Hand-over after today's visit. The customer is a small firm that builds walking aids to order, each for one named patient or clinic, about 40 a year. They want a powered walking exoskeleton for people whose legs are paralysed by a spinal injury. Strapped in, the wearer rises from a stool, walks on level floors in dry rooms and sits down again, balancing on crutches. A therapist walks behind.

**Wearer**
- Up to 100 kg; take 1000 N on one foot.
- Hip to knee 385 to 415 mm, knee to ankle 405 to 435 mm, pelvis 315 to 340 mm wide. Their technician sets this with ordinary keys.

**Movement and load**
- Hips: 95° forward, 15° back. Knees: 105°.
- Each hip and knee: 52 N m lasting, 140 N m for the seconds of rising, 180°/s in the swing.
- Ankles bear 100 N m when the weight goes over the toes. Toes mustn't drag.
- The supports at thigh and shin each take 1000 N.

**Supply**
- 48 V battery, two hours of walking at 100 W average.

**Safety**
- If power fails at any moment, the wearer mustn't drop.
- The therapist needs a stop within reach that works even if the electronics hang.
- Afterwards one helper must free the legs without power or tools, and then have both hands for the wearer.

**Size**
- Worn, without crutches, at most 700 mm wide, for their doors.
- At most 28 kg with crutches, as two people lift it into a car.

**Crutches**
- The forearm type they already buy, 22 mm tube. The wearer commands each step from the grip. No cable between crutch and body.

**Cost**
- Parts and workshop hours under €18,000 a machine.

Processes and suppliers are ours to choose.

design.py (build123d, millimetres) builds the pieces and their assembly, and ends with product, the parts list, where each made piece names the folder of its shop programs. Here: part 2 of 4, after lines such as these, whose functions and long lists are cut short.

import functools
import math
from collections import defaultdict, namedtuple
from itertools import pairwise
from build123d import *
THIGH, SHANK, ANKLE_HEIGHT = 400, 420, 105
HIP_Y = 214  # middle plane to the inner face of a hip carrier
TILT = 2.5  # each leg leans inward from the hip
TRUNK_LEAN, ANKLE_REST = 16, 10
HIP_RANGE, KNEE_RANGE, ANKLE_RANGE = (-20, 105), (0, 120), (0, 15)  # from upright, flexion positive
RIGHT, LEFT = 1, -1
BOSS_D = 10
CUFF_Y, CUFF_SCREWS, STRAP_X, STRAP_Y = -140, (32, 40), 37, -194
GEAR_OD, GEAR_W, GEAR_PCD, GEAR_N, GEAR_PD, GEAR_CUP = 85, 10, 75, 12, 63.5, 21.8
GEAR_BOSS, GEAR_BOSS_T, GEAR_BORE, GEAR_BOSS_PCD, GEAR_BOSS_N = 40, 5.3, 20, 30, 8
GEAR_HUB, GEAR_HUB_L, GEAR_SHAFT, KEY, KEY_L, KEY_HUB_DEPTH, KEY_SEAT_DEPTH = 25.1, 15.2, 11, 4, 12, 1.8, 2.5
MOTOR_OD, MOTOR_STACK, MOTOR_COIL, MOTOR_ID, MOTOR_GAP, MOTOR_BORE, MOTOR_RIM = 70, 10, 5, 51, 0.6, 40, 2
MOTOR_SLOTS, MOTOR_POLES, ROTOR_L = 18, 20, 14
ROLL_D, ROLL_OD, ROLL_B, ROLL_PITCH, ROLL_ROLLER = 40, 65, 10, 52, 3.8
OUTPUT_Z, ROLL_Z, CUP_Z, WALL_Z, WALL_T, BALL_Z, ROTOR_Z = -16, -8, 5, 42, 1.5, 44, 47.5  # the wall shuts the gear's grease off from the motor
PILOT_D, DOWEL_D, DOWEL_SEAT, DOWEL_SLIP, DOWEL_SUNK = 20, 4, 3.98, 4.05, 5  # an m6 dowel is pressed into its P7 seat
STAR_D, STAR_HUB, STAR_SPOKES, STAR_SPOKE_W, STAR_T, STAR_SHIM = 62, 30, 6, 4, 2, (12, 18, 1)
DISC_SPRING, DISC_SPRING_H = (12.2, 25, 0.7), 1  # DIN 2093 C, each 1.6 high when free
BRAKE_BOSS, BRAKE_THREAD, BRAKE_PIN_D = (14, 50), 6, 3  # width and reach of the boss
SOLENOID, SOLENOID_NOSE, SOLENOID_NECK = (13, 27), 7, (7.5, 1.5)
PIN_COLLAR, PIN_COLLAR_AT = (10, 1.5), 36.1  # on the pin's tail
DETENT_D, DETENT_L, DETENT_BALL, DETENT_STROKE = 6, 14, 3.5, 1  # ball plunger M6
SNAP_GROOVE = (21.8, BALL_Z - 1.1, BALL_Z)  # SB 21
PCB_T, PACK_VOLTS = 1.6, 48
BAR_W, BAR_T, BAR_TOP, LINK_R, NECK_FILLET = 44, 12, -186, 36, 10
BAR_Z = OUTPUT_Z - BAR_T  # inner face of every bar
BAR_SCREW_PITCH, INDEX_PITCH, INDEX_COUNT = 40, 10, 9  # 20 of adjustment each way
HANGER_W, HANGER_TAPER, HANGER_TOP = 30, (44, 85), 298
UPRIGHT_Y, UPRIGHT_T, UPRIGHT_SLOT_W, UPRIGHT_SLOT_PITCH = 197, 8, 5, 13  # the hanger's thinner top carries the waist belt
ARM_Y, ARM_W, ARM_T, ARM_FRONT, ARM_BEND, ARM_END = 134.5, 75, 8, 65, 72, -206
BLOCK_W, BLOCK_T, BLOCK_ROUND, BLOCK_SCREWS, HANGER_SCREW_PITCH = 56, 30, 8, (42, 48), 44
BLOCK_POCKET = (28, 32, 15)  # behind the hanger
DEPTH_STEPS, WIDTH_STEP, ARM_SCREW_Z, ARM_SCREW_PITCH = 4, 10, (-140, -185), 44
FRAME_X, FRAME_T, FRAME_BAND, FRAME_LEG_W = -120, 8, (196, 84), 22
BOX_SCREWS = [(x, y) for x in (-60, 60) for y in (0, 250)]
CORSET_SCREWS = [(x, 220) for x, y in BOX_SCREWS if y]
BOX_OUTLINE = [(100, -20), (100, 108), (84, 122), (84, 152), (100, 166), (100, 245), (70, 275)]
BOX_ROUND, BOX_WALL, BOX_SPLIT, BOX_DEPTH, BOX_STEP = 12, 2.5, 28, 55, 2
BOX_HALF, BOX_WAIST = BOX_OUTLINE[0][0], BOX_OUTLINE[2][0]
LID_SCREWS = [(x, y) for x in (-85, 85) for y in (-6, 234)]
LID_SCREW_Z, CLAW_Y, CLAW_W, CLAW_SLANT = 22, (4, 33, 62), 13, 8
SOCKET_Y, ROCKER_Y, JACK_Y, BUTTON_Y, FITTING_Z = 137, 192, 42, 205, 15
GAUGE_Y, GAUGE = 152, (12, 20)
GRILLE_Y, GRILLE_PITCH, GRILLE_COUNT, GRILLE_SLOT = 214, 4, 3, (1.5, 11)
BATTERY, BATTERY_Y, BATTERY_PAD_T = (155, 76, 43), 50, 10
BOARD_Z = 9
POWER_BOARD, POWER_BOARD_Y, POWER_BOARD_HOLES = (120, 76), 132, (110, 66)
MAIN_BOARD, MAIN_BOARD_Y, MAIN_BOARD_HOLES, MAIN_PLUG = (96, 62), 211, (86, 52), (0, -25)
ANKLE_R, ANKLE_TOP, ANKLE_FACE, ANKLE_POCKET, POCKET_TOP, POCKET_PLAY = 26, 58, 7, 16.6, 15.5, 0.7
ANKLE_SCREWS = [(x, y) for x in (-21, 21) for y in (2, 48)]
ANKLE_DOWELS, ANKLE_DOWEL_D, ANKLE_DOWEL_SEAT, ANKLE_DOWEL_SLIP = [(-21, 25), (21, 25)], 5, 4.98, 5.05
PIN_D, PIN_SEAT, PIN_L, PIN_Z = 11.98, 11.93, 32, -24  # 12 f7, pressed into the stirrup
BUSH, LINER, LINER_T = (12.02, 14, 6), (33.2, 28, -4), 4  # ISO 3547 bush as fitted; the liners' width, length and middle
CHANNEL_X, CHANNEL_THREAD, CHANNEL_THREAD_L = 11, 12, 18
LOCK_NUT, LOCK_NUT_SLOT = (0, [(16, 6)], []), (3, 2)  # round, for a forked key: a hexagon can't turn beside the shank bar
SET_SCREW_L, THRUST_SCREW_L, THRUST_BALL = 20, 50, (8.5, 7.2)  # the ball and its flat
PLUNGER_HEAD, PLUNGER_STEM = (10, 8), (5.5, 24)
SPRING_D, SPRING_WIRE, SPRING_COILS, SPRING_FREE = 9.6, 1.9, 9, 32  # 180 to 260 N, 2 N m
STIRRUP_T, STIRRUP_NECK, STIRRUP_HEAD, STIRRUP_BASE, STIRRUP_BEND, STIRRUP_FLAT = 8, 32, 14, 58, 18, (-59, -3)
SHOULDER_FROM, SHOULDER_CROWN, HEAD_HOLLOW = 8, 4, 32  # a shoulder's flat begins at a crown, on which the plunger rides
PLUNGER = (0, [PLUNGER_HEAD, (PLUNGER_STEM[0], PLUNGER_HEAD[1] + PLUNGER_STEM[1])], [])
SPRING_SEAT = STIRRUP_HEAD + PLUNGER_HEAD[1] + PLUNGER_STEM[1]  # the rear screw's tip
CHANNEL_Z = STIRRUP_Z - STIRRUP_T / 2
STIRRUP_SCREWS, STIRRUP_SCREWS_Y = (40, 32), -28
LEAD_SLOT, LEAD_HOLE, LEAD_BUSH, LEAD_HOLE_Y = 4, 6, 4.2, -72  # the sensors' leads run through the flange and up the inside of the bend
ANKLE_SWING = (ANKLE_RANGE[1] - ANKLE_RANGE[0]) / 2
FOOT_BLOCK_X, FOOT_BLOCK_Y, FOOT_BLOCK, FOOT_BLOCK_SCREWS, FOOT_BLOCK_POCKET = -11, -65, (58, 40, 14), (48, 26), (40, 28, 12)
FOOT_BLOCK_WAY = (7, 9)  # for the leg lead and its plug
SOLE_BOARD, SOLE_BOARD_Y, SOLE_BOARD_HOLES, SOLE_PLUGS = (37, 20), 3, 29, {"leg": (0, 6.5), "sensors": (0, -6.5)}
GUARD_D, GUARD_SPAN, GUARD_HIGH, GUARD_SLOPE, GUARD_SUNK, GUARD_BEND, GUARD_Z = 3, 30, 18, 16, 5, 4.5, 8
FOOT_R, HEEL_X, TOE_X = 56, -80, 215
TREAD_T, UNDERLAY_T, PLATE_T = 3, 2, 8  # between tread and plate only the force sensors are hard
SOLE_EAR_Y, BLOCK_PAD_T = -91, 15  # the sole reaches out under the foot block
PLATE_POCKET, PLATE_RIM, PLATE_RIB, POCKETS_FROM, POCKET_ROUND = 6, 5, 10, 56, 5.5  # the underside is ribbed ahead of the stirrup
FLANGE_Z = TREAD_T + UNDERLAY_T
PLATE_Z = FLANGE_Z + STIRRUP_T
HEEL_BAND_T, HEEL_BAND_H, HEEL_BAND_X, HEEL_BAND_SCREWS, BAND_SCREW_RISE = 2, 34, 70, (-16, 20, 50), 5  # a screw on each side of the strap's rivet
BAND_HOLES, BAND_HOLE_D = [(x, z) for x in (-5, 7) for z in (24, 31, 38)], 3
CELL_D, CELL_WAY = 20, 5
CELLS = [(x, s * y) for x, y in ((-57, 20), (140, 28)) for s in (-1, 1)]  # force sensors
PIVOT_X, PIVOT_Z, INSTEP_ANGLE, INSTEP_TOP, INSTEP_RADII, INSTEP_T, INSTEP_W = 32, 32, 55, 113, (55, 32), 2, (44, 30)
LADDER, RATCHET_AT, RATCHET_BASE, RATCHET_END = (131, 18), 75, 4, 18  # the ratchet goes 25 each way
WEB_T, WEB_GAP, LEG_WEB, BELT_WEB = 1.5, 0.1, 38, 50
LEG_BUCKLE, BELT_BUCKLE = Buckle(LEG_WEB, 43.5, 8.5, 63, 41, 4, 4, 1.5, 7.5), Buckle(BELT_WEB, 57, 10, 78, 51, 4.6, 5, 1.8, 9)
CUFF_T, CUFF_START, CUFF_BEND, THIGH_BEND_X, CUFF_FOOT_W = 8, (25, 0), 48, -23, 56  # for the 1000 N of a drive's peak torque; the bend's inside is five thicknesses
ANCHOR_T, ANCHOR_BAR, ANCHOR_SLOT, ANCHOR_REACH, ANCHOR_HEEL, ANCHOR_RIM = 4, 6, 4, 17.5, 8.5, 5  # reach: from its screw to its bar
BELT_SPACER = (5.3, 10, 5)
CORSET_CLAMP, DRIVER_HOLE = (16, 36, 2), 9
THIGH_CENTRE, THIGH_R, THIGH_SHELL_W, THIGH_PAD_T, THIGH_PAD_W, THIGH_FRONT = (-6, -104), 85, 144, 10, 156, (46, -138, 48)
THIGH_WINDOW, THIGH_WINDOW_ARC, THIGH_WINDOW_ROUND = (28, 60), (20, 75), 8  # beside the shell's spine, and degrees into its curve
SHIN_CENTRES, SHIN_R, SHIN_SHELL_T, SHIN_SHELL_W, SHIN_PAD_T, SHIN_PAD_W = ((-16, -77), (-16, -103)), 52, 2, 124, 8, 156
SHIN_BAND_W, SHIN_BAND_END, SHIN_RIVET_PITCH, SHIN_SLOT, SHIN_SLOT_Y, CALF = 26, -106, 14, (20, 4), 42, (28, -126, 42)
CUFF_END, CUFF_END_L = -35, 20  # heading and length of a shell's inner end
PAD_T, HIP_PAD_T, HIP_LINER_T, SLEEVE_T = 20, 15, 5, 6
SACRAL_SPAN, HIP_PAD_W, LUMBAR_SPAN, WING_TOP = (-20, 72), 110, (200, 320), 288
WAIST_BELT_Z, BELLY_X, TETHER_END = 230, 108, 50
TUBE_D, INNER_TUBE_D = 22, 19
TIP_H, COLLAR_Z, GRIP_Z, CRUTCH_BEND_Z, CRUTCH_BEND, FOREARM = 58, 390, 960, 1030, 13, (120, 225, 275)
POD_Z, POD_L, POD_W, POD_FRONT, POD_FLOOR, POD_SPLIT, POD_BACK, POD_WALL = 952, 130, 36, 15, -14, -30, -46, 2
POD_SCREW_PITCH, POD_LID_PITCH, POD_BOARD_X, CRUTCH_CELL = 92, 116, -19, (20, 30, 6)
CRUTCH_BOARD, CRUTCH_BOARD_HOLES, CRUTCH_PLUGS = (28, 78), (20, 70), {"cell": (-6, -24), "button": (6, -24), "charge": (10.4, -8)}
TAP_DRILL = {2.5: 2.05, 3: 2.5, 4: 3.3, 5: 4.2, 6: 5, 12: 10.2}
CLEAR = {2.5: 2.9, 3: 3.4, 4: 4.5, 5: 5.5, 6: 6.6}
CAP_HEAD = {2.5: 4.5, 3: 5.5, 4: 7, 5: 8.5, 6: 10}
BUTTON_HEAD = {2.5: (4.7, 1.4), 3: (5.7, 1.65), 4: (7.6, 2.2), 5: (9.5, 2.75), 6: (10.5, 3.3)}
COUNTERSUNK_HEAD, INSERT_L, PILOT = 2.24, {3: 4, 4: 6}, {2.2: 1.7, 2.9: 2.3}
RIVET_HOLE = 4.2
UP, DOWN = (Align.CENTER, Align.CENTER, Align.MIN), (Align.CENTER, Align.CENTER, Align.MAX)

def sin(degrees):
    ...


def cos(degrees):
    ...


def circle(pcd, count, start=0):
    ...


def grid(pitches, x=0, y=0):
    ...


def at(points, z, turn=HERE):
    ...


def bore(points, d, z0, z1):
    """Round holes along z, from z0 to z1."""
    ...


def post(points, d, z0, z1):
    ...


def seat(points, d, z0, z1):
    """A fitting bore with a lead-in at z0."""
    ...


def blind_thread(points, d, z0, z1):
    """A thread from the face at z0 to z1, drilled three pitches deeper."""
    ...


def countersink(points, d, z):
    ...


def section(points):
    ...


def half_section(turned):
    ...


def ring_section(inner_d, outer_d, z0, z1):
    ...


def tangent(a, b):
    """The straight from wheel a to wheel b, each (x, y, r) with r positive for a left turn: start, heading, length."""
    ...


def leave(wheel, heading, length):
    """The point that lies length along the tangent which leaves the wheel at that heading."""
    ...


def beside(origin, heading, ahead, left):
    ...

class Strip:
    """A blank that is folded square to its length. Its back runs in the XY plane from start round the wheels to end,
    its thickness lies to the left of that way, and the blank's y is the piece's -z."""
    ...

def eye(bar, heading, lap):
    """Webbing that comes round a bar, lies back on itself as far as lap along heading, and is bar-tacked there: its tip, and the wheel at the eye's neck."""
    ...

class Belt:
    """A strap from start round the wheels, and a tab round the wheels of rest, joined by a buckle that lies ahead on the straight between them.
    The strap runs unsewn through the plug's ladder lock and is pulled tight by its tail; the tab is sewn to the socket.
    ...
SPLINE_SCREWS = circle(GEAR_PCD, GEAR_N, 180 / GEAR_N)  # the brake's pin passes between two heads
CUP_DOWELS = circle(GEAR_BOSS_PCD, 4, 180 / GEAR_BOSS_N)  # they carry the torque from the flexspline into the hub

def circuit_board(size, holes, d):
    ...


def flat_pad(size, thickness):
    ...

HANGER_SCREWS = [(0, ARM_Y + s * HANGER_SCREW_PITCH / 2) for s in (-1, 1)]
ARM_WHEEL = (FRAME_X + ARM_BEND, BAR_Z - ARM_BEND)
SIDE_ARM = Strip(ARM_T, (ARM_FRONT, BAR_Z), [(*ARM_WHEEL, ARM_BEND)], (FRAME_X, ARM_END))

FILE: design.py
ARM_SCREWS = [(ARM_Y + s * ARM_SCREW_PITCH / 2, z) for z in ARM_SCREW_Z for s in (-1, 1)]
FRAME_SCREWS = [(s * (HIP_Y + y * sin(TILT) + z * cos(TILT)), y * cos(TILT) - z * sin(TILT)) for y, z in ARM_SCREWS for s in (-1, 1)]


def side_arm_blank():
    return SIDE_ARM.blank([(None, ARM_W)], 8)


def make_side_arm():
    with BuildPart() as arm:
        add(SIDE_ARM.fold(side_arm_blank()))
        with BuildSketch(SIDE_ARM.plane(0)):  # depth settings
            with Locations(*[(ARM_FRONT - x - k * INDEX_PITCH, y) for x, y in grid(BLOCK_SCREWS) for k in range(DEPTH_STEPS)]):
                Circle(CLEAR[5] / 2)
        with BuildSketch(SIDE_ARM.plane(1)):  # width settings
            with Locations(*[(SIDE_ARM.length + ARM_END - z + k * WIDTH_STEP, y - ARM_Y) for y, z in ARM_SCREWS for k in (-1, 0, 1)]):
                Circle(CLEAR[6] / 2)
        extrude(amount=ARM_T, mode=Mode.SUBTRACT)
    return arm.part


def make_hip_block():
    with BuildPart() as block:
        with Locations((0, ARM_Y, BAR_Z)):
            Box(BLOCK_W, ARM_W, BLOCK_T, align=UP)
        fillet(block.edges().filter_by(Axis.Y).group_by(Axis.Z)[-1], BLOCK_ROUND)
        with Locations((0, ARM_Y, BAR_Z)):
            Box(HANGER_W + 0.1, ARM_W, BAR_T, align=UP, mode=Mode.SUBTRACT)
        with BuildSketch(Plane.XY.offset(OUTPUT_Z)):
            with Locations((0, ARM_Y)):
                RectangleRounded(*BLOCK_POCKET[:2], 6)
        extrude(amount=BLOCK_POCKET[2], mode=Mode.SUBTRACT)
        blind_thread(grid(BLOCK_SCREWS, y=ARM_Y), 5, BAR_Z, BAR_Z + 13)
        blind_thread(HANGER_SCREWS, 6, OUTPUT_Z, OUTPUT_Z + 12.5)
    return block.part


def make_back_frame():
    (x, low), (_, high) = BOX_SCREWS[-2:]
    middle = sum(y for _, y in FRAME_SCREWS) / len(FRAME_SCREWS)
    with BuildPart() as frame:
        with BuildSketch() as outline:
            with Locations((0, middle)):
                Rectangle(*FRAME_BAND)
            with Locations((-x, (low + high) / 2), (x, (low + high) / 2)):
                Rectangle(FRAME_LEG_W, high - low + FRAME_LEG_W)
            fillet(outline.vertices(), 8)
            with Locations((0, middle)):
                RectangleRounded(44, 44, 10, mode=Mode.SUBTRACT)
        extrude(amount=FRAME_T)
        bore(FRAME_SCREWS, 6, 0, FRAME_T)
        bore(CORSET_SCREWS, 5, 0, FRAME_T)
        bore(BOX_SCREWS, CLEAR[4], 0, FRAME_T)
    return frame.part


def box_outline(inset, z):
    with BuildSketch(Plane.XY.offset(z)) as outline:
        Polygon(*BOX_OUTLINE, *[(-x, y) for x, y in reversed(BOX_OUTLINE)], align=None)
        fillet(outline.vertices(), BOX_ROUND)
        if inset:
            offset(amount=-inset)
    return outline.sketch


def fitting_place(side, half, y):
    """On the base's side wall, z outward and x upward."""
    return Location(Plane((side * (half - BOX_STEP), y, FITTING_Z), x_dir=(0, 1, 0), z_dir=(side, 0, 0)))


SOCKET_PLACES = {side: fitting_place(side, BOX_WAIST, SOCKET_Y) for side in (RIGHT, LEFT)}
ROCKER_PLACE, JACK_PLACE = fitting_place(RIGHT, BOX_HALF, ROCKER_Y), fitting_place(RIGHT, BOX_HALF, JACK_Y)
BUTTON_PLACE = fitting_place(LEFT, BOX_HALF, BUTTON_Y)
BOARD_SCREWS = grid(POWER_BOARD_HOLES, y=POWER_BOARD_Y) + grid(MAIN_BOARD_HOLES, y=MAIN_BOARD_Y)


def make_box_base():
    with BuildPart() as base:
        extrude(box_outline(BOX_STEP, 0), BOX_SPLIT)
        extrude(box_outline(BOX_STEP + BOX_WALL, BOX_WALL), BOX_SPLIT, mode=Mode.SUBTRACT)
        with BuildSketch(Plane.XY.offset(BOX_WALL)):  # battery tray
            with Locations((0, BATTERY_Y)):
                Rectangle(BATTERY[0] + 4.6, BATTERY[1] + 4.6)
                Rectangle(BATTERY[0] + 0.6, BATTERY[1] + 0.6, mode=Mode.SUBTRACT)
        extrude(amount=12)
        post(LID_SCREWS, 12, 0, BOX_SPLIT)
        bore(LID_SCREWS, 5, 0, BOX_SPLIT)
        bore(LID_SCREWS, 8.2, 0, LID_SCREW_Z)
        post(BOX_SCREWS, BOSS_D + 2, 0, 12)
        bore(BOX_SCREWS, 5, 0, INSERT_L[4] + 3)
        post(BOARD_SCREWS, 8, 0, BOARD_Z)
        bore(BOARD_SCREWS, 4, BOX_WALL + 0.5, BOARD_Z)
        with Locations(BUTTON_PLACE, *SOCKET_PLACES.values()):
            Cylinder(8.1, 3 * BOX_WALL, mode=Mode.SUBTRACT)
        with Locations(JACK_PLACE):
            Cylinder(4.1, 3 * BOX_WALL, mode=Mode.SUBTRACT)
        with Locations(ROCKER_PLACE):
            Box(19.2, 12.9, 3 * BOX_WALL, mode=Mode.SUBTRACT)
        with Locations(fitting_place(RIGHT, BOX_HALF, GRILLE_Y)):
            with GridLocations(GRILLE_PITCH, 0, GRILLE_COUNT, 1):
                Box(*GRILLE_SLOT, 3 * BOX_WALL, mode=Mode.SUBTRACT)
    return base.part


def make_box_lid():
    claw_t = BOX_STEP - 0.3
    with BuildPart() as lid:
        extrude(box_outline(0, BOX_SPLIT), BOX_DEPTH - BOX_SPLIT)
        fillet(lid.edges().group_by(Axis.Z)[-1], 3)
        extrude(box_outline(BOX_STEP + 1, BOX_SPLIT), BOX_DEPTH - BOX_SPLIT - BOX_WALL, mode=Mode.SUBTRACT)
        with BuildSketch(Plane.YZ.offset(BOX_HALF - claw_t), Plane.YZ.offset(-BOX_HALF)):
            with Locations(*[(y - CLAW_W / 2, 0) for y in CLAW_Y]):
                Polygon((-CLAW_SLANT, 1), (CLAW_W - CLAW_SLANT, 1), (CLAW_W, BOX_SPLIT), (0, BOX_SPLIT), align=None)
        extrude(amount=claw_t)
        post(LID_SCREWS, BOSS_D, BOX_SPLIT, BOX_DEPTH - 1)
        bore(LID_SCREWS, 5, BOX_SPLIT, BOX_SPLIT + INSERT_L[4] + 3)
        with Locations((0, GAUGE_Y, BOX_DEPTH)):
            Box(GAUGE[0] + 0.4, GAUGE[1] + 0.4, 3 * BOX_WALL, mode=Mode.SUBTRACT)
    return lid.part


def make_battery_pad():
    return flat_pad((BATTERY[0] - 30, BATTERY[1] - 20), BATTERY_PAD_T)


def make_power_board():
    return circuit_board(POWER_BOARD, grid(POWER_BOARD_HOLES), 3)


def make_main_board():
    return circuit_board(MAIN_BOARD, grid(MAIN_BOARD_HOLES), 3)


# ================================================================ Ankle and foot
def ankle_pockets():
    """Room for the stirrup's head and for its neck, each flared by the ankle's swing"""
    waist, flare = STIRRUP_NECK / 2 / cos(ANKLE_SWING) + POCKET_PLAY, sin(ANKLE_SWING) / cos(ANKLE_SWING)
    pockets = []
    for way, reach in ((1, POCKET_TOP), (-1, ANKLE_R + 8)):
        with BuildSketch() as pocket:
            flank = [(waist + flare * y, way * y) for y in (-6, reach)][::way]
            Polygon(*flank, *[(-x, y) for x, y in reversed(flank)], align=None)
            fillet(pocket.vertices(), 3.2)
        pockets.append(pocket.sketch)
    return pockets


CHANNELS = {way: Pos(way * CHANNEL_X, 0, CHANNEL_Z) * Rot(-90, 0, 0) for way in (-1, 1)}  # z runs up the shank from the ankle's axis


def channel_thread_end(way, side):
    """The front channel is tapped through; the rear one stays smooth for the plunger."""
    return POCKET_TOP if way == side else ANKLE_TOP - CHANNEL_THREAD_L


def ankle_housing(side):
    pockets = ankle_pockets()
    with BuildPart() as housing:
        with BuildSketch(Plane.XY.offset(OUTPUT_Z)) as outline:
            Rectangle(2 * ANKLE_R, ANKLE_TOP, align=(Align.CENTER, Align.MIN))
            fillet(outline.vertices().group_by(Axis.Y)[-1], 4)
            Circle(ANKLE_R)
        extrude(amount=ANKLE_FACE - OUTPUT_Z)
        with BuildSketch(Plane.XY.offset(OUTPUT_Z)):
            add(pockets)
        extrude(amount=ANKLE_POCKET, mode=Mode.SUBTRACT)
        seat([(0, 0)], BUSH[1], OUTPUT_Z + ANKLE_POCKET, ANKLE_FACE)
        bore(ANKLE_SCREWS, CLEAR[4], OUTPUT_Z, ANKLE_FACE)
        bore(ANKLE_DOWELS, ANKLE_DOWEL_SLIP, OUTPUT_Z, OUTPUT_Z + 10)
        for way, place in CHANNELS.items():
            with Locations(place):
                bore([(0, 0)], CHANNEL_THREAD if way == side else TAP_DRILL[CHANNEL_THREAD], STIRRUP_HEAD, ANKLE_TOP)
                bore([(0, 0)], CHANNEL_THREAD, channel_thread_end(way, side), ANKLE_TOP)
    return housing.part


def make_right_ankle_housing():
    return ankle_housing(RIGHT)


def make_left_ankle_housing():
    return ankle_housing(LEFT)


def plunger_height(angle):
    """Of its face above the ankle's axis, where it rests on the rear shoulder's crown."""
    return (STIRRUP_HEAD - SHOULDER_CROWN) * cos(angle) - SHOULDER_FROM * sin(angle) + SHOULDER_CROWN


SPRING_L = SPRING_SEAT - PLUNGER_HEAD[1] - plunger_height(ANKLE_REST)


def make_ankle_plunger():
    """At heel strike the shoulder lies flat on its head, and its stem on the screw."""
    with BuildPart() as plunger:
        revolve(half_section(PLUNGER), Axis.Z)
    return plunger.part


def make_lock_nut():
    (d, height), = LOCK_NUT[1]
    with BuildPart() as nut:
        revolve(half_section(LOCK_NUT), Axis.Z)
        bore([(0, 0)], CHANNEL_THREAD, 0, height)
        with Locations((0, 0, height)):
            Box(2 * d, *LOCK_NUT_SLOT, align=DOWN, mode=Mode.SUBTRACT)
    return nut.part


def make_ankle_liner():
    """One on each side of the stirrup takes the side loads; the pocket's waist keeps it from turning."""
    with BuildPart() as liner:
        with BuildSketch():
            with Locations((0, LINER[2])):
                RectangleRounded(*LINER[:2], 3)
        extrude(amount=LINER_T)
        bore([(0, 0)], 12.3, 0, LINER_T)
    return liner.part


STIRRUP_WHEEL = (STIRRUP_FLAT[0], FLANGE_Z + STIRRUP_BEND, STIRRUP_BEND)
STIRRUP_RISE = (ANKLE_HEIGHT - leave(STIRRUP_WHEEL, TILT - 90, 0)[1]) / cos(TILT)  # from its bend to the ankle axis
STIRRUP_Y = leave(STIRRUP_WHEEL, TILT - 90, -STIRRUP_RISE)[0]
STIRRUP_AXIS = 20  # station of the ankle axis on the blank
STIRRUP = Strip(STIRRUP_T, leave(STIRRUP_WHEEL, TILT - 90, -STIRRUP_RISE - STIRRUP_AXIS), [STIRRUP_WHEEL], (STIRRUP_FLAT[1], FLANGE_Z))
SOLE_SCREWS = grid(STIRRUP_SCREWS, FOOT_BLOCK_X, STIRRUP_SCREWS_Y)  # of the right foot


def stirrup_blank(side):
    """The neck leans forward by half the ankle's travel, and each shoulder is square to its stop at that end of the travel."""
    base_from, middle = STIRRUP_AXIS - FOOT_BLOCK_Y - FOOT_BLOCK[1] / 2, -side * FOOT_BLOCK_X
    neck = Pos(STIRRUP_AXIS, 0) * Rot(0, 0, side * ANKLE_SWING)
    crown_up, crown_out = beside((0, 0), ANKLE_SWING, STIRRUP_HEAD - SHOULDER_CROWN, SHOULDER_FROM)
    hollow = neck * Pos(-crown_up - math.sqrt((HEAD_HOLLOW + SHOULDER_CROWN) ** 2 - crown_out ** 2), 0)
    with BuildSketch() as blank:
        with Locations(neck * Pos(22, 0)):
            Rectangle(80, STIRRUP_NECK)
        with Locations(*[Pos(STIRRUP_AXIS, 0) * Rot(0, 0, side * a) * Pos(-STIRRUP_HEAD, 0) for a in ANKLE_RANGE]):
            Rectangle(20, 2 * STIRRUP_NECK, align=(Align.MAX, Align.CENTER), mode=Mode.SUBTRACT)
        with Locations(hollow):
            Circle(HEAD_HOLLOW, mode=Mode.SUBTRACT)
        fillet(blank.vertices().sort_by_distance(hollow.position)[:2], SHOULDER_CROWN)
        with Locations((base_from, middle)):
            Rectangle(STIRRUP.length - base_from, STIRRUP_BASE, align=(Align.MIN, Align.CENTER))
        fillet(blank.vertices().filter_by_position(Axis.X, STIRRUP_AXIS, STIRRUP.length + 1), 3)
        with Locations((STIRRUP.length, middle)):
            SlotOverall(2 * (STIRRUP.runs[1][2] - 0.5), LEAD_SLOT, mode=Mode.SUBTRACT)
    return blank.sketch


def stirrup(side):
    station, middle = STIRRUP_AXIS - FOOT_BLOCK_Y, -side * FOOT_BLOCK_X
    with BuildPart() as part:
        add(STIRRUP.fold(stirrup_blank(side)))
        with BuildSketch(STIRRUP.plane(0)):
            with Locations((STIRRUP_AXIS, 0)):
                Circle(PIN_SEAT / 2)
            with Locations(*grid(FOOT_BLOCK_SCREWS[::-1], station, middle)):
                Circle(1.5)
            with Locations(*[(station - SOLE_BOARD_Y, middle + s * SOLE_BOARD_HOLES / 2) for s in (-1, 1)]):
                Circle(1.25)
            with Locations((STIRRUP_AXIS - LEAD_HOLE_Y, middle)):
                Circle(LEAD_HOLE / 2)
        with BuildSketch(STIRRUP.plane(1)):
            with Locations(*[(STIRRUP.length - STIRRUP_FLAT[1] + y, -side * x) for x, y in SOLE_SCREWS]):
                Circle(2.5)
        extrude(amount=STIRRUP_T, mode=Mode.SUBTRACT)
    return part.part


def make_right_stirrup():
    return stirrup(RIGHT)


def make_left_stirrup():
    return stirrup(LEFT)


def make_ankle_spring():
    with BuildPart() as spring:
        revolve(ring_section(SPRING_D - 2 * SPRING_WIRE, SPRING_D, 0, SPRING_L), Axis.Z)
    return spring.part


def make_foot_block():
    (width, height, thickness), (*pocket, depth) = FOOT_BLOCK, FOOT_BLOCK_POCKET
    with BuildPart() as block:
        with BuildSketch():
            RectangleRounded(width, height, 3)
        extrude(amount=thickness)
        with BuildSketch():
            RectangleRounded(*pocket, 3.5)
        extrude(amount=depth, mode=Mode.SUBTRACT)
        Box(FOOT_BLOCK_WAY[0], height, FOOT_BLOCK_WAY[1], align=(Align.CENTER, Align.MIN, Align.MIN), mode=Mode.SUBTRACT)
        bore(grid(FOOT_BLOCK_SCREWS), CLEAR[3], 0, thickness)
        with Locations(*[Pos(s * GUARD_SPAN / 2, height / 2, GUARD_Z) * Rot(90, 0, 0) for s in (-1, 1)]):
            Cylinder(GUARD_D / 2 + 0.05, height / 2, align=UP, mode=Mode.SUBTRACT)
    return block.part


def make_cable_guard():
    low = GUARD_HIGH - GUARD_SPAN * sin(GUARD_SLOPE) / cos(GUARD_SLOPE)
    with BuildPart() as guard:
        with BuildLine():
            FilletPolyline((0, -GUARD_SUNK), (0, GUARD_HIGH), (GUARD_SPAN, low), (GUARD_SPAN, -GUARD_SUNK), radius=GUARD_BEND)
        with BuildSketch(Plane.XZ.offset(GUARD_SUNK)):
            Circle(GUARD_D / 2)
        sweep()
    return guard.part


def make_sole_board():
    return circuit_board(SOLE_BOARD, [(s * SOLE_BOARD_HOLES / 2, 0) for s in (-1, 1)], 2.5)


def sole_outline(inset=0):
    with BuildSketch() as outline:
        with Locations(((HEEL_X + TOE_X) / 2, 0)):
            SlotOverall(TOE_X - HEEL_X - 2 * inset, 2 * (FOOT_R - inset))
    return outline.sketch


def sole_with_ear():
    """Of the right foot; the left takes it the other way up."""
    with BuildSketch() as outline:
        add(sole_outline())
        with Locations((FOOT_BLOCK_X, 0)):
            RectangleRounded(FOOT_BLOCK[0], -SOLE_EAR_Y, 3, align=(Align.CENTER, Align.MAX))
    return outline.sketch


def make_tread():
    with BuildPart() as tread:
        extrude(sole_with_ear(), TREAD_T / 2, both=True)
    return tread.part


def make_underlay():
    with BuildPart() as underlay:
        extrude(sole_with_ear(), UNDERLAY_T / 2, both=True)
        bore(CELLS, CELL_D + 0.5, -UNDERLAY_T, UNDERLAY_T)
    return underlay.part


def make_block_pad():
    return flat_pad((FOOT_BLOCK[0], FOOT_BLOCK[2]), BLOCK_PAD_T)


def make_sensor_layer():
    (heel, heel_y), (fore, fore_y) = CELLS[1], CELLS[3]
    with BuildPart() as layer:
        with BuildSketch():
            add(sole_outline())
            with Locations((FOOT_BLOCK_X, 0)):  # for the stirrup's flange
                Rectangle(STIRRUP_BASE + 1, 2 * FOOT_R, align=(Align.CENTER, Align.MAX), mode=Mode.SUBTRACT)
            with Locations(((heel + fore) / 2, 0)):
                Rectangle(fore - heel, CELL_WAY, mode=Mode.SUBTRACT)
            for x, y in ((heel, heel_y), (fore, fore_y)):
                with Locations((x, 0)):
                    Rectangle(CELL_WAY, 2 * y, mode=Mode.SUBTRACT)
            with Locations(*CELLS):
                Circle(CELL_D / 2 + 0.25, mode=Mode.SUBTRACT)
        extrude(amount=STIRRUP_T / 2, both=True)
    return layer.part


BAND_SCREWS = [Pos(x, s * FOOT_R, BAND_SCREW_RISE) * Rot(-s * 90, 0, 0) for x in HEEL_BAND_SCREWS for s in (-1, 1)]


def foot_plate(side):
    """It is solid over the stirrup's flange; from there two ribs run to a cross rib on the front sensors."""
    screws, (fore, fore_y), room = [(x, side * y) for x, y in SOLE_SCREWS], CELLS[3], sole_outline(HEEL_BAND_T + PLATE_RIM)
    with BuildPart() as plate:
        extrude(sole_outline(HEEL_BAND_T), PLATE_T)
        with BuildSketch() as pockets:
            add(room)
            with Locations((POCKETS_FROM, 0)):
                Rectangle(TOE_X, 2 * FOOT_R, align=(Align.MAX, Align.CENTER), mode=Mode.SUBTRACT)
            with Locations((fore, 0)):
                Rectangle(CELL_D, 2 * FOOT_R, mode=Mode.SUBTRACT)
                with GridLocations(0, 2 * fore_y, 1, 2):
                    Rectangle(fore, PLATE_RIB, align=(Align.MAX, Align.CENTER), mode=Mode.SUBTRACT)
            fillet([v for v in pockets.vertices() if v.X < fore + CELL_D / 2 + 1], POCKET_ROUND)
        extrude(amount=PLATE_POCKET, mode=Mode.SUBTRACT)
        bore(screws, CLEAR[5], 0, PLATE_T)
        countersink(screws, 5, PLATE_T)
        with Locations(*BAND_SCREWS):
            blind_thread([(0, 0)], 3, -HEEL_BAND_T, -9)
    return plate.part


def make_right_foot_plate():
    return foot_plate(RIGHT)


def make_left_foot_plate():
    return foot_plate(LEFT)


HEEL_BAND = Strip(HEEL_BAND_T, (HEEL_BAND_X, FOOT_R), [(HEEL_X + FOOT_R, 0, FOOT_R)], (HEEL_BAND_X, -FOOT_R))


def heel_band_blank():
    holes = [(PIVOT_X, PIVOT_Z, RIVET_HOLE), *((x, PLATE_Z + BAND_SCREW_RISE, CLEAR[3]) for x in HEEL_BAND_SCREWS), *((x, z, BAND_HOLE_D) for x, z in BAND_HOLES)]
    with BuildSketch() as blank:
        Rectangle(HEEL_BAND.length, HEEL_BAND_H, align=(Align.MIN, Align.MAX))
        fillet(blank.vertices().group_by(Axis.Y)[0], 12)
        for x, z, d in holes:
            with Locations(*[(s, PLATE_Z - z) for s in (HEEL_BAND_X - x, HEEL_BAND.length - HEEL_BAND_X + x)]):
                Circle(d / 2, mode=Mode.SUBTRACT)
    return blank.sketch


def make_heel_band():
    return HEEL_BAND.fold(heel_band_blank())


def grown(wheel, more):
    return wheel[0], wheel[1], wheel[2] + more


# The instep strap's plane passes through both pivots; its x points to the foot's inner side.
INSTEP_WHEELS = [(x - way * r, INSTEP_TOP - r, r) for x, way, r in zip((FOOT_R + INSTEP_T, RATCHET_BASE - FOOT_R), (1, -1), INSTEP_RADII)]
INSTEP_STRAP = Strip(INSTEP_T, (FOOT_R + INSTEP_T, -LADDER[1] / 2), INSTEP_WHEELS, (RATCHET_BASE - FOOT_R, RATCHET_AT - RATCHET_END))
INSTEP_PAD_WHEELS = [grown(wheel, -INSTEP_T) for wheel in INSTEP_WHEELS]
INSTEP_PAD = Strip(6, leave(INSTEP_PAD_WHEELS[0], 90, -20), INSTEP_PAD_WHEELS, leave(INSTEP_PAD_WHEELS[1], -90, 20))

def instep_strap_blank():
    holes = [*((LADDER[1] / 2 + 14 * k, 0, RIVET_HOLE) for k in range(4)), (INSTEP_STRAP.length - RATCHET_END, 0, CLEAR[3])]
    return INSTEP_STRAP.blank([(36, LADDER[1]), (INSTEP_STRAP.length - 14, INSTEP_W[0]), (None, INSTEP_W[1])], 3, holes)


def make_instep_strap():
    return INSTEP_STRAP.fold(instep_strap_blank())


def instep_pad_blank():
    return INSTEP_PAD.blank([(None, 52)], 16)


def make_instep_pad():
    return INSTEP_PAD.fold(instep_pad_blank())


def make_ladder_strap():
    length, width = LADDER
    with BuildPart() as strap:
        with BuildSketch():
            with Locations((0, (length - width) / 2)):
                SlotOverall(length, width, rotation=90)
            Circle(2.1, mode=Mode.SUBTRACT)
            with Locations((0, RATCHET_AT + 8)):  # the ratchet's pawl drops into these
                with GridLocations(0, 5, 1, 11):
                    RectangleRounded(10, 2.4, 0.5, mode=Mode.SUBTRACT)
        extrude(amount=INSTEP_T)
    return strap.part


# ================================================================ Cuffs, straps and corset
def moved_on(wheel):
    """The wheel over the tip of a shell's inner end."""
    return wheel[0] + CUFF_END_L * cos(CUFF_END), wheel[1] + CUFF_END_L * sin(CUFF_END), wheel[2]


def anchor_plate(web, screws):
    """Webbing is sewn round the bar beyond its slot."""
    length = ANCHOR_HEEL + ANCHOR_REACH + ANCHOR_BAR / 2
    with BuildPart() as anchor:
        with BuildSketch():
            with Locations((length / 2 - ANCHOR_HEEL, 0)):
                RectangleRounded(length, web + 2 * ANCHOR_RIM + 2, 3)
            with Locations((ANCHOR_REACH - (ANCHOR_BAR + ANCHOR_SLOT) / 2, 0)):
                RectangleRounded(ANCHOR_SLOT, web + 2, 1, mode=Mode.SUBTRACT)
        extrude(amount=ANCHOR_T / 2, both=True)
        bore([(0, y) for y in screws], CLEAR[5], -ANCHOR_T, ANCHOR_T)
    return anchor.part


def make_strap_anchor():
    """Its heel lies against the bar rail, which keeps it from turning."""
    return anchor_plate(LEG_WEB - 1, [0])


def make_belt_anchor():
    return anchor_plate(BELT_WEB, [s * BLOCK_SCREWS[1] / 2 for s in (-1, 1)])


def bar_wheel(x, y, width, thickness):
    """Webbing round a flat bar, whose edges press into it."""
    return x, y, round(math.hypot(width, thickness) / 2 + 0.75 * WEB_T, 1)


def leg_belt(wheels, tail):
    """From one edge of a carrier round the leg to its other edge."""
    first, last = (bar_wheel(s * (STRAP_X + ANCHOR_REACH), -ANCHOR_T / 2, ANCHOR_BAR, ANCHOR_T) for s in (-1, 1))
    return Belt(LEG_BUCKLE, first, wheels, [], last, 4, tail)


def free_tail(heading, mouth):
    curl = (*beside(mouth, heading, 8, 14), 14)
    return curl, leave(curl, heading + 95, 45)


def tail_round(wheel, before, length):
    """A tail that lies back on its strap, round a wheel and along the straight that comes from the wheel before."""
    back = (*wheel[:2], -wheel[2] - WEB_GAP)
    return lambda heading, mouth: (back, leave(back, tangent(before, wheel)[1] + 180, length))


THIGH_WHEEL = (*THIGH_CENTRE, THIGH_R)
THIGH_SHELL = Strip(CUFF_T, CUFF_START, [(THIGH_BEND_X, -CUFF_BEND, CUFF_BEND), THIGH_WHEEL], leave(THIGH_WHEEL, CUFF_END, CUFF_END_L))
THIGH_PAD_WHEEL = grown(THIGH_WHEEL, -CUFF_T)
THIGH_PAD = Strip(THIGH_PAD_T, leave(THIGH_PAD_WHEEL, THIGH_SHELL.runs[1][1], -44), [THIGH_PAD_WHEEL], leave(THIGH_PAD_WHEEL, CUFF_END, CUFF_END_L))
THIGH_BELT = leg_belt([grown(THIGH_WHEEL, WEB_T), grown(moved_on(THIGH_WHEEL), WEB_T), THIGH_FRONT], free_tail)
SHIN_WHEELS = [(*centre, SHIN_R) for centre in SHIN_CENTRES]
SHIN_BAND_X = SHIN_CENTRES[0][0] - SHIN_R - CUFF_T
SHIN_BAND = Strip(CUFF_T, CUFF_START, [(SHIN_BAND_X + CUFF_BEND, -CUFF_BEND, CUFF_BEND)], (SHIN_BAND_X, SHIN_BAND_END))
SHIN_RIVETS = [sum(c[1] for c in SHIN_CENTRES) / 2 + s * SHIN_RIVET_PITCH / 2 for s in (-1, 1)]
SHIN_TIP = grown(moved_on(SHIN_WHEELS[1]), WEB_T)
SHIN_BELT = leg_belt([*(grown(w, WEB_T) for w in SHIN_WHEELS), SHIN_TIP, CALF], tail_round(CALF, SHIN_TIP, 27))
CUFF_FOOT_HOLES = [(CUFF_START[0] - x, y, CLEAR[5]) for x, y in grid(CUFF_SCREWS)]


def shin_strip(thickness, inset):
    first, last = (grown(w, -inset) for w in SHIN_WHEELS)
    return Strip(thickness, leave(first, -130, -CUFF_END_L), [first, last], leave(last, CUFF_END, CUFF_END_L))


SHIN_SHELL, SHIN_PAD = shin_strip(SHIN_SHELL_T, 0), shin_strip(SHIN_PAD_T, SHIN_SHELL_T)


def rivet_holes(strip, run):
    return [(strip.stations[run] + strip.runs[run][0][1] - v, 0, RIVET_HOLE) for v in SHIN_RIVETS]


def cuff_blank(flank, radii, holes):
    """flank: (station, half width) from the foot to the tip, with a radius for each corner."""
    with BuildSketch() as blank:
        Polygon(*[(s, -w) for s, w in flank], *reversed(flank), align=None)
        for (s, w), radius in zip(flank, radii):
            fillet([v for v in blank.vertices() if math.hypot(v.X - s, abs(v.Y) - w) < 0.01], radius)
        for station, y, d in holes:
            with Locations((station, y)):
                Circle(d / 2, mode=Mode.SUBTRACT)
    return blank.sketch


def thigh_shell_blank(holes=()):
    wide, foot, back = THIGH_SHELL.stations[1] + THIGH_SHELL.runs[1][2] - 34, CUFF_FOOT_W / 2, THIGH_SHELL_W / 2
    return cuff_blank([(0, foot), (wide, foot), (wide, back), (THIGH_SHELL.length, back)], (6, 10, 30, CUFF_END_L - 1), holes)


def thigh_shell_flat():
    """The blank with its windows, which lie in the rolled back."""
    (low, high), (first, last), curve = THIGH_WINDOW, THIGH_WINDOW_ARC, THIGH_SHELL.bends[1]
    per_degree = math.radians(THIGH_R - CUFF_T / 2)
    with BuildSketch() as blank:
        add(thigh_shell_blank())
        with Locations((curve["at"] + per_degree * (first + last - curve["angle"]) / 2, 0)):
            with GridLocations(0, low + high, 1, 2):
                RectangleRounded(per_degree * (last - first), high - low, THIGH_WINDOW_ROUND, mode=Mode.SUBTRACT)
    return blank.sketch


def make_thigh_shell():
    (low, high), (first, last) = THIGH_WINDOW, THIGH_WINDOW_ARC
    with BuildPart() as window:
        revolve(ring_section(2 * (THIGH_R - 2 * CUFF_T), 2 * (THIGH_R + CUFF_T), low, high), Axis.Z, last - first)
        fillet([e for e in window.edges().filter_by(GeomType.LINE) if abs((e % 0).Z) < 0.5], THIGH_WINDOW_ROUND)
    with BuildPart() as shell:
        add(THIGH_SHELL.fold(thigh_shell_blank(CUFF_FOOT_HOLES)))
        with Locations(*at([THIGH_CENTRE], 0, Rot(0, 0, THIGH_SHELL.runs[1][1] - 90 + first))):
            with Locations((0, 0, 0), (0, 0, -low - high)):
                add(window.part, mode=Mode.SUBTRACT)
    return shell.part


def thigh_pad_blank():
    return THIGH_PAD.blank([(None, THIGH_PAD_W)], 18)


def make_thigh_pad():
    return THIGH_PAD.fold(thigh_pad_blank())


def shin_band_blank(holes=()):
    start, foot, bow = SHIN_BAND.stations[1], CUFF_FOOT_W / 2, SHIN_BAND_W / 2
    return cuff_blank([(0, foot), (start + 6, foot), (SHIN_BAND.length - 20, bow), (SHIN_BAND.length, bow)], (6, 30, 30, 6), holes)


def make_shin_band():
    return SHIN_BAND.fold(shin_band_blank(CUFF_FOOT_HOLES + rivet_holes(SHIN_BAND, 1)))


def shin_shell_blank():
    with BuildSketch() as blank:
        add(SHIN_SHELL.blank([(None, SHIN_SHELL_W)], 14, rivet_holes(SHIN_SHELL, 1)))
        with Locations(*[(CUFF_END_L / 2 + 1, s * SHIN_SLOT_Y) for s in (-1, 1)]):
            SlotOverall(*SHIN_SLOT, rotation=90, mode=Mode.SUBTRACT)
    return blank.sketch


def make_shin_shell():
    return SHIN_SHELL.fold(shin_shell_blank())


def shin_pad_blank():
    return SHIN_PAD.blank([(None, SHIN_PAD_W)], 16)


def make_shin_pad():
    return SHIN_PAD.fold(shin_pad_blank())


def strap_blank(strip, width):
    return strip.blank([(None, width)], 2)


def webbing(strip, width):
    return strip.fold(strap_blank(strip, width))


def make_thigh_strap():
    return webbing(THIGH_BELT.strap, LEG_WEB)


def make_thigh_tab():
    return webbing(THIGH_BELT.tab, LEG_WEB)


def make_calf_strap():
    return webbing(SHIN_BELT.strap, LEG_WEB)


def make_calf_tab():
    return webbing(SHIN_BELT.tab, LEG_WEB)


def make_strap_clamp():
    with BuildPart() as clamp:
        add(flat_pad(CORSET_CLAMP[:2], CORSET_CLAMP[2]))
        bore([(0, 0)], CLEAR[5], 0, CORSET_CLAMP[2])
    return clamp.part


def flipped(point):
    return point[0], -point[1], *point[2:]


def back_strip(thickness, wheel, wing, length):
    """A layer on the back frame with a wing on each side; wheel is the right one."""
    tip = leave(wheel, wing - 90, length)
    return Strip(thickness, flipped(tip), [flipped(wheel), wheel], tip)


def hip_strip(thickness, inset):
    return Strip(thickness, (ARM_FRONT + 8, BAR_Z - inset), [(*ARM_WHEEL, ARM_BEND - inset)], (FRAME_X + inset, ARM_END - 2))


def in_pelvis(y, z):
    """A point of the right hanger, as the pelvis's y and z."""
    return -HIP_Y - y * sin(TILT) - z * cos(TILT), y * cos(TILT) - z * sin(TILT)


def trunk_belt(start, wheels, tail):
    """From the right side round the belly to the left."""
    return Belt(BELT_BUCKLE, start, wheels, [flipped(w) for w in reversed(wheels)], flipped(start), None, tail)


LUMBAR_WHEEL, WING, WING_L = (FRAME_X + 70, -92, 70), 56, 40
CORSET_SHELL, LUMBAR_PAD = back_strip(WEB_T, LUMBAR_WHEEL, WING, WING_L), back_strip(PAD_T, grown(LUMBAR_WHEEL, -WEB_T), WING, WING_L)
SACRAL_PAD = back_strip(PAD_T, (FRAME_X + 60, -92, 60), 30, 24)
HIP_PAD, HIP_LINER = hip_strip(HIP_PAD_T, ARM_T), hip_strip(HIP_LINER_T, ARM_T + HIP_PAD_T)
SLEEVE = Strip(SLEEVE_T, (-BLOCK_W / 2 - 12, BAR_Z + SLEEVE_T), [(*ARM_WHEEL, ARM_BEND + SLEEVE_T)], (FRAME_X - SLEEVE_T, ARM_WHEEL[1] - 16))

# The waist belt passes outside the hangers' tops. A tether round the front bar of each is sewn to it, and takes its pull.
UPRIGHT_BAR = (HANGER_W - UPRIGHT_SLOT_W - UPRIGHT_SLOT_PITCH) / 2
TETHER_BAR = bar_wheel((HANGER_W - UPRIGHT_BAR) / 2, in_pelvis(WAIST_BELT_Z, BAR_Z + UPRIGHT_T / 2)[0], UPRIGHT_BAR, UPRIGHT_T + LEG_WEB * sin(TILT))
TETHER_TIP, TETHER_NECK = eye(TETHER_BAR, 0, TETHER_END - TETHER_BAR[0])
TETHER = Strip(WEB_T, TETHER_TIP, [TETHER_NECK, TETHER_BAR], leave(TETHER_BAR, 0, TETHER_END - TETHER_BAR[0]))
WING_WHEEL, WAIST_Y = grown(LUMBAR_WHEEL, WEB_T), TETHER_BAR[1] - TETHER_BAR[2] - WEB_T
WAIST_WHEELS = [(-10, WAIST_Y + 20, 20), (TETHER_END + 1, WAIST_Y + 20, 20), (BELLY_X - 80, -95, 80)]
WAIST_BELT = trunk_belt(leave(WING_WHEEL, WING - 90, 4), WAIST_WHEELS, tail_round(WAIST_WHEELS[2], WAIST_WHEELS[1], 55))
BELLY_WHEEL = grown(WAIST_WHEELS[2], -WEB_T)
BELLY_TIP = leave(BELLY_WHEEL, tangent(*WAIST_WHEELS[1:])[1], -16)
BELLY_PAD = Strip(10, BELLY_TIP, [BELLY_WHEEL, flipped(BELLY_WHEEL)], flipped(BELLY_TIP))

# The pelvic belt is sewn round two anchors, which stand on spacers under the hip blocks' front screws
BELT_ANCHOR = (BLOCK_SCREWS[0] / 2, ARM_Y, BAR_Z - ARM_T - BELT_SPACER[2] - ANCHOR_T / 2)
PELVIC_Y, PELVIC_BELT_Z = in_pelvis(*BELT_ANCHOR[1:])
PELVIC_BAR = bar_wheel(BELT_ANCHOR[0] + ANCHOR_REACH, PELVIC_Y, ANCHOR_BAR, ANCHOR_T + BELT_WEB * sin(TILT))
PELVIC_BELT = trunk_belt(PELVIC_BAR, [(BELLY_X - 30, PELVIC_Y - PELVIC_BAR[2] + 30, 30)], lambda heading, mouth: [beside(mouth, heading, 100, 0)])


def lumbar_blank(strip, holes=()):
    (low, high), (first, last) = LUMBAR_SPAN, (strip.stations[1], strip.stations[1] + strip.runs[1][2])
    return strip.blank([(first + 15, -WING_TOP, -low), (last - 15, -high, -low), (None, -WING_TOP, -low)], 14, holes)


def corset_shell_blank():
    """With holes for its two clamps, and for the driver at the control box's screws."""
    holes = [(*p, CLEAR[5]) for p in CORSET_SCREWS] + [(*p, DRIVER_HOLE) for p in BOX_SCREWS + LID_SCREWS if p[1] > LUMBAR_SPAN[0]]
    return lumbar_blank(CORSET_SHELL, [(CORSET_SHELL.length / 2 + x, -y, d) for x, y, d in holes])


def make_corset_shell():
    return CORSET_SHELL.fold(corset_shell_blank())


def make_lumbar_pad():
    return LUMBAR_PAD.fold(lumbar_blank(LUMBAR_PAD))


def sacral_pad_blank():
    return SACRAL_PAD.blank([(None, -SACRAL_SPAN[1], -SACRAL_SPAN[0])], 14)


def make_sacral_pad():
    return SACRAL_PAD.fold(sacral_pad_blank())


def hip_liner_blank():
    return HIP_LINER.blank([(None, HIP_PAD_W)], 14)


def hip_pad_blank():
    """Cut away round the belt's anchor and the screws' heads"""
    front, end = HIP_PAD.runs[0][0][0], HIP_PAD.length + ARM_END - 2
    heads = [(front + BLOCK_SCREWS[0] / 2, s * BLOCK_SCREWS[1] / 2, 11) for s in (-1, 1)] + [(end - z, y - ARM_Y, 14) for y, z in ARM_SCREWS]
    with BuildSketch() as blank:
        add(HIP_PAD.blank([(None, HIP_PAD_W)], 14, heads))
        RectangleRounded(2 * (front - BELT_ANCHOR[0] + ANCHOR_HEEL + 1), BELT_WEB + 2 * ANCHOR_RIM + 4, 3, mode=Mode.SUBTRACT)
    return blank.sketch


def make_hip_pad():
    return HIP_PAD.fold(hip_pad_blank())


def make_hip_liner():
    return HIP_LINER.fold(hip_liner_blank())


def arm_sleeve_blank():
    return SLEEVE.blank([(None, ARM_W + 10)], 8)


def make_arm_sleeve():
    return SLEEVE.fold(arm_sleeve_blank())


def belly_pad_blank():
    return BELLY_PAD.blank([(None, 84)], 14)


def make_belly_pad():
    return BELLY_PAD.fold(belly_pad_blank())


def make_waist_belt():
    return webbing(WAIST_BELT.strap, BELT_WEB)


def make_waist_tab():
    return webbing(WAIST_BELT.tab, BELT_WEB)


def make_waist_tether():
    return webbing(TETHER, LEG_WEB)


def make_pelvic_belt():
    return webbing(PELVIC_BELT.strap, BELT_WEB)


def make_pelvic_tab():
    return webbing(PELVIC_BELT.tab, BELT_WEB)


# ================================================================ Crutch electronics
# A pod's z points backward from the tube's axis, and its y up the tube.
POD_FRAME = Location(Plane((0, 0, POD_Z), x_dir=(0, -1, 0), z_dir=(-1, 0, 0)))
POD_SCREWS = [(0, s * POD_SCREW_PITCH / 2) for s in (-1, 1)]
POD_LID_SCREWS = [(0, s * POD_LID_PITCH / 2) for s in (-1, 1)]


def pod_outline(inset, z):
    with BuildSketch(Plane.XY.offset(z)) as outline:
        RectangleRounded(POD_W - 2 * inset, POD_L - 2 * inset, 5 - inset)
    return outline.sketch


def make_crutch_housing():
    with BuildPart() as housing:
        extrude(pod_outline(0, -POD_FRONT), POD_FRONT - POD_SPLIT)
        extrude(pod_outline(POD_WALL, -POD_FLOOR), -POD_SPLIT, mode=Mode.SUBTRACT)
        with BuildSketch(Plane.XZ):  # saddle for the tube
            with Locations((0, -TUBE_D / 2 - 0.1)):
                SlotOverall(2 * TUBE_D + 0.2, TUBE_D + 0.2, rotation=90)
        extrude(amount=POD_L, both=True, mode=Mode.SUBTRACT)
        post(POD_LID_SCREWS, 8, -POD_FLOOR, -POD_SPLIT)
        bore(POD_LID_SCREWS, PILOT[2.9], -POD_SPLIT - 10, -POD_SPLIT)
        post(grid(CRUTCH_BOARD_HOLES), 5.5, -POD_FLOOR, -POD_BOARD_X)
        bore(grid(CRUTCH_BOARD_HOLES), PILOT[2.2], -POD_BOARD_X - 6, -POD_BOARD_X)
        bore(POD_SCREWS, CLEAR[4], 0, -POD_SPLIT)
        bore([(0, GRIP_Z - POD_Z)], 5, 0, -POD_SPLIT)  # the button's leads
        with Locations((POD_W / 2, CRUTCH_PLUGS["charge"][1], PCB_T + 1.6 - POD_BOARD_X)):  # for a USB-C plug
            Box(3 * POD_WALL, 12.6, 7, mode=Mode.SUBTRACT)
    return housing.part


def make_crutch_lid():
    with BuildPart() as lid:
        extrude(pod_outline(0, -POD_SPLIT), POD_SPLIT - POD_BACK)
        fillet(lid.edges().group_by(Axis.Z)[-1], 3)
        extrude(pod_outline(POD_WALL, -POD_SPLIT), POD_SPLIT - POD_BACK - POD_WALL, mode=Mode.SUBTRACT)
        post(POD_LID_SCREWS, 9, -POD_SPLIT, -POD_BACK - 1)
        bore(POD_LID_SCREWS, 3.2, -POD_SPLIT, -POD_BACK)
        bore(POD_LID_SCREWS, 6.2, -POD_SPLIT + 2.5, -POD_BACK)
    return lid.part


def make_crutch_board():
    return circuit_board(CRUTCH_BOARD, grid(CRUTCH_BOARD_HOLES), 2.2)


# ================================================================ Bought parts
def make_ring(inner_d, outer_d, height, z=0):
    with BuildPart() as ring:
        revolve(ring_section(inner_d, outer_d, z, z + height), Axis.Z)
    return ring.part


def make_round(d, height):
    with BuildPart() as rod:
        Cylinder(d / 2, height, align=UP)
        chamfer(rod.edges().filter_by(GeomType.CIRCLE), min(0.06 * d, 0.3))
    return rod.part


def make_screw(kind, d, length):
    with BuildPart() as screw:
        Cylinder(d / 2, length, align=DOWN)
        if kind == "Cap":
            top = d
            Cylinder(CAP_HEAD[d] / 2, top, align=UP)
        elif kind == "Countersunk":
            top = 0
            Cone(d / 2, COUNTERSUNK_HEAD * d / 2, (COUNTERSUNK_HEAD - 1) * d / 2, align=DOWN)
        else:
            across, top = BUTTON_HEAD.get(d, (1.9 * d, 0.75 * d))
            revolve(section([(0, 0), (across / 2, 0), (across / 2, 0.15 * top), (0.42 * across, 0.55 * top), (0.22 * across, top), (0, top)]), Axis.Z)
        with BuildSketch(Plane.XY.offset(top)):
            RegularPolygon((0.45 if kind == "Cap" else 0.34) * d, 6)
        extrude(amount=-0.4 * d, mode=Mode.SUBTRACT)
    return screw.part


def hexagon_socket(flats, depth, top):
    with BuildSketch(mode=Mode.PRIVATE) as socket:
        RegularPolygon(flats / 2, 6, major_radius=False)
    extrude(Pos(0, 0, top) * socket.sketch, -depth, mode=Mode.SUBTRACT)


def make_set_screw():
    with BuildPart() as screw:
        Cylinder(CHANNEL_THREAD / 2, SET_SCREW_L, align=DOWN)
        chamfer(screw.edges().filter_by(GeomType.CIRCLE), 0.6)
        hexagon_socket(6, 7.8, 0)
    return screw.part


def make_thrust_screw():
    """Its ball is drawn square to the axis, with the flat at the origin."""
    ball, flat = THRUST_BALL
    with BuildPart() as screw:
        post([(0, 0)], CHANNEL_THREAD, 1.5, THRUST_SCREW_L)
        chamfer(screw.edges().filter_by(GeomType.CIRCLE), 1)
        with Locations((0, 0, math.sqrt(ball ** 2 - flat ** 2) / 2)):
            Sphere(ball / 2)
        split(bisect_by=Plane.XY)
        hexagon_socket(6, 7.8, THRUST_SCREW_L)
    return screw.part


def make_detent_body():
    with BuildPart() as body:
        Cylinder(DETENT_D / 2, DETENT_L, align=DOWN)
        chamfer(body.edges().filter_by(GeomType.CIRCLE), 0.5)
        bore([(0, 0)], DETENT_BALL + 0.1, 0, -0.6 * DETENT_L)
        with Locations((0, 0, -DETENT_L)):
            Box(2 * DETENT_D, 1, 1.2, align=UP, mode=Mode.SUBTRACT)
    return body.part


def make_detent_ball():
    with BuildPart() as ball:
        with Locations((0, 0, DETENT_STROKE - DETENT_BALL / 2)):
            Sphere(DETENT_BALL / 2)
    return ball.part


def make_nut(d, flats, height):
    with BuildPart() as nut:
        with BuildSketch():
            RegularPolygon(flats / 2, 6, major_radius=False, rotation=0)
            Circle(d / 2, mode=Mode.SUBTRACT)
        extrude(amount=height)
    return nut.part


def make_rivet(grip):
    with BuildPart() as rivet:
        with BuildSketch(Plane.XZ):
            with BuildLine():
                Polyline((3.5, 0), (2, 0), (2, -grip), (3.5, -grip))
                TangentArc((0, -grip - 2.4), (3.5, -grip), tangent=(1, 0))
                TangentArc((0, 2.4), (3.5, 0), tangent=(1, 0))
                Line((0, 2.4), (0, -grip - 2.4))
            make_face()
        revolve(axis=Axis.Z)
    return rivet.part


def make_circlip(groove_d):
    with BuildPart() as clip:
        with BuildSketch():
            with Locations((0, 0.35)):
                Circle(groove_d / 2 + 1.45)
            with Locations((0, -groove_d / 2 - 1.2)):
                RectangleRounded(9, 3.4, 1)
            Circle(groove_d / 2, mode=Mode.SUBTRACT)
            Rectangle(3, groove_d, align=(Align.CENTER, Align.MAX), mode=Mode.SUBTRACT)
        extrude(amount=1)
    return clip.part


def make_snap_ring():
    with BuildPart() as ring:
        revolve(ring_section(18.4, SNAP_GROOVE[0], 0, 1), Axis.Z, 330)
    return ring.part


def make_key():
    with BuildPart() as key:
        with BuildSketch(Plane.XZ):
            SlotOverall(KEY_L, KEY, rotation=90)
        extrude(amount=-KEY)
    return key.part


def make_roller_ring(outer):
    pitch, reach, middle, way = ROLL_PITCH / 2, 0.7 * ROLL_ROLLER, ROLL_B / 2, 1 if outer else -1
    edge, face = (ROLL_OD if outer else ROLL_D) / 2, pitch + 0.25 * way
    with BuildPart() as ring:
        revolve(section([(face, 0), (edge - 0.5 * way, 0), (edge, 0.5), (edge, ROLL_B - 0.5), (edge - 0.5 * way, ROLL_B), (face, ROLL_B),
                         (face, middle + reach), (face + reach, middle), (face, middle - reach)]), Axis.Z)
    return ring.part


def make_circular_spline():
    with BuildPart() as ring:
        revolve(half_section((0, [(GEAR_OD, GEAR_W)], [(GEAR_PD + 0.15, GEAR_W)])), Axis.Z)
        bore(SPLINE_SCREWS, CLEAR[4], 0, GEAR_W)
    return ring.part


def make_flexspline():
    r, t, low, boss = GEAR_PD / 2 - 0.2, 0.75, -GEAR_CUP, GEAR_BOSS / 2
    with BuildPart() as cup:
        revolve(section([(GEAR_BORE / 2, low), (boss, low), (boss, low + t / 2), (r - 4 * t, low + t / 2), (r - t / 2, low + 4 * t), (r - t / 2, -t), (r, 0), (r, GEAR_W),
                         (r - 1.5 * t, GEAR_W), (r - 1.5 * t, low + 4.5 * t), (r - 4.5 * t, low + 1.5 * t), (boss, low + 1.5 * t), (boss, low + GEAR_BOSS_T),
                         (GEAR_BORE / 2, low + GEAR_BOSS_T)]), Axis.Z)
        bore(circle(GEAR_BOSS_PCD, GEAR_BOSS_N), CLEAR[4], low, 0)
        bore(CUP_DOWELS, DOWEL_D, low, 0)
    return cup.part


def make_wave_generator():
    race = 0.82 * GEAR_PD
    with BuildPart() as plug:
        post([(0, 0)], 0.95 * GEAR_PD, 0, GEAR_W - 0.3)
        revolve(ring_section(race - 3.6, race + 3.6, GEAR_W / 2, GEAR_W), Axis.Z, mode=Mode.SUBTRACT)
        post(circle(race, 23), 4.2, 1, GEAR_W - 2)
        post([(0, 0)], GEAR_HUB, 0, GEAR_HUB_L)
        bore([(0, 0)], GEAR_SHAFT, 0, GEAR_HUB_L)
        Box(KEY, GEAR_SHAFT / 2 + KEY_HUB_DEPTH, GEAR_HUB_L, align=(Align.CENTER, Align.MIN, Align.MIN), mode=Mode.SUBTRACT)
    return plug.part


def make_stator():
    with BuildPart() as stack:
        revolve(ring_section(MOTOR_ID, MOTOR_OD, 0, MOTOR_STACK), Axis.Z)
        with PolarLocations(MOTOR_ID / 2, MOTOR_SLOTS):
            Box(2.4, 1.2, MOTOR_STACK, align=UP, mode=Mode.SUBTRACT)
    return stack.part


def make_windings():
    inner, outer = MOTOR_ID + 2.6, MOTOR_OD - 2 * MOTOR_RIM
    with BuildPart() as windings:
        for low, end in ((-MOTOR_COIL, -MOTOR_COIL), (MOTOR_STACK, MOTOR_STACK + MOTOR_COIL)):
            revolve(ring_section(inner, outer, low, low + MOTOR_COIL), Axis.Z)
            with Locations((0, 0, end)):
                with PolarLocations((inner + outer) / 4, MOTOR_SLOTS):
                    Box(outer - inner, 1, 1.5 * MOTOR_COIL, mode=Mode.SUBTRACT)
    return windings.part


def make_rotor():
    outer = MOTOR_ID - 2 * MOTOR_GAP
    with BuildPart() as rotor:
        with Locations((0, 0, MOTOR_STACK / 2)):
            Cylinder(outer / 2, ROTOR_L)
            Cylinder(MOTOR_BORE / 2, ROTOR_L, mode=Mode.SUBTRACT)
            with PolarLocations(outer / 2, MOTOR_POLES):
                Box(0.55 * (outer - MOTOR_BORE), 0.5, ROTOR_L, mode=Mode.SUBTRACT)
    return rotor.part


def make_disc_spring():
    inner, outer, thickness = DISC_SPRING
    with BuildPart() as spring:
        revolve(section([(outer / 2, 0), (outer / 2, thickness), (inner / 2, DISC_SPRING_H), (inner / 2, DISC_SPRING_H - thickness)]), Axis.Z)
    return spring.part


def make_solenoid():
    (d, length), (neck_d, neck) = SOLENOID, SOLENOID_NECK
    with BuildPart() as solenoid:
        revolve(half_section((-SOLENOID_NOSE, [(BRAKE_THREAD, 0), (neck_d, neck), (d, neck + length)], [(BRAKE_PIN_D + 0.05, neck + length)])), Axis.Z)
    return solenoid.part


def make_solenoid_pin():
    """Drawn back, 1 clear of the star; the release's finger pulls on its collar to free a dead joint."""
    with BuildPart() as pin:
        post([(0, 0)], BRAKE_PIN_D, STAR_D / 2 + 1 - BRAKE_BOSS[1], PIN_COLLAR_AT)
        post([(0, 0)], PIN_COLLAR[0], PIN_COLLAR_AT, PIN_COLLAR_AT + PIN_COLLAR[1])
    return pin.part


def make_lamp():
    with BuildPart() as lamp:
        Cylinder(2.5, 8.6, align=UP)
        fillet(lamp.edges().group_by(Axis.Z)[-1], 2.4)
        Cylinder(2.9, 1, align=UP)
        Box(3, 0.5, 4, align=DOWN)
    return lamp.part
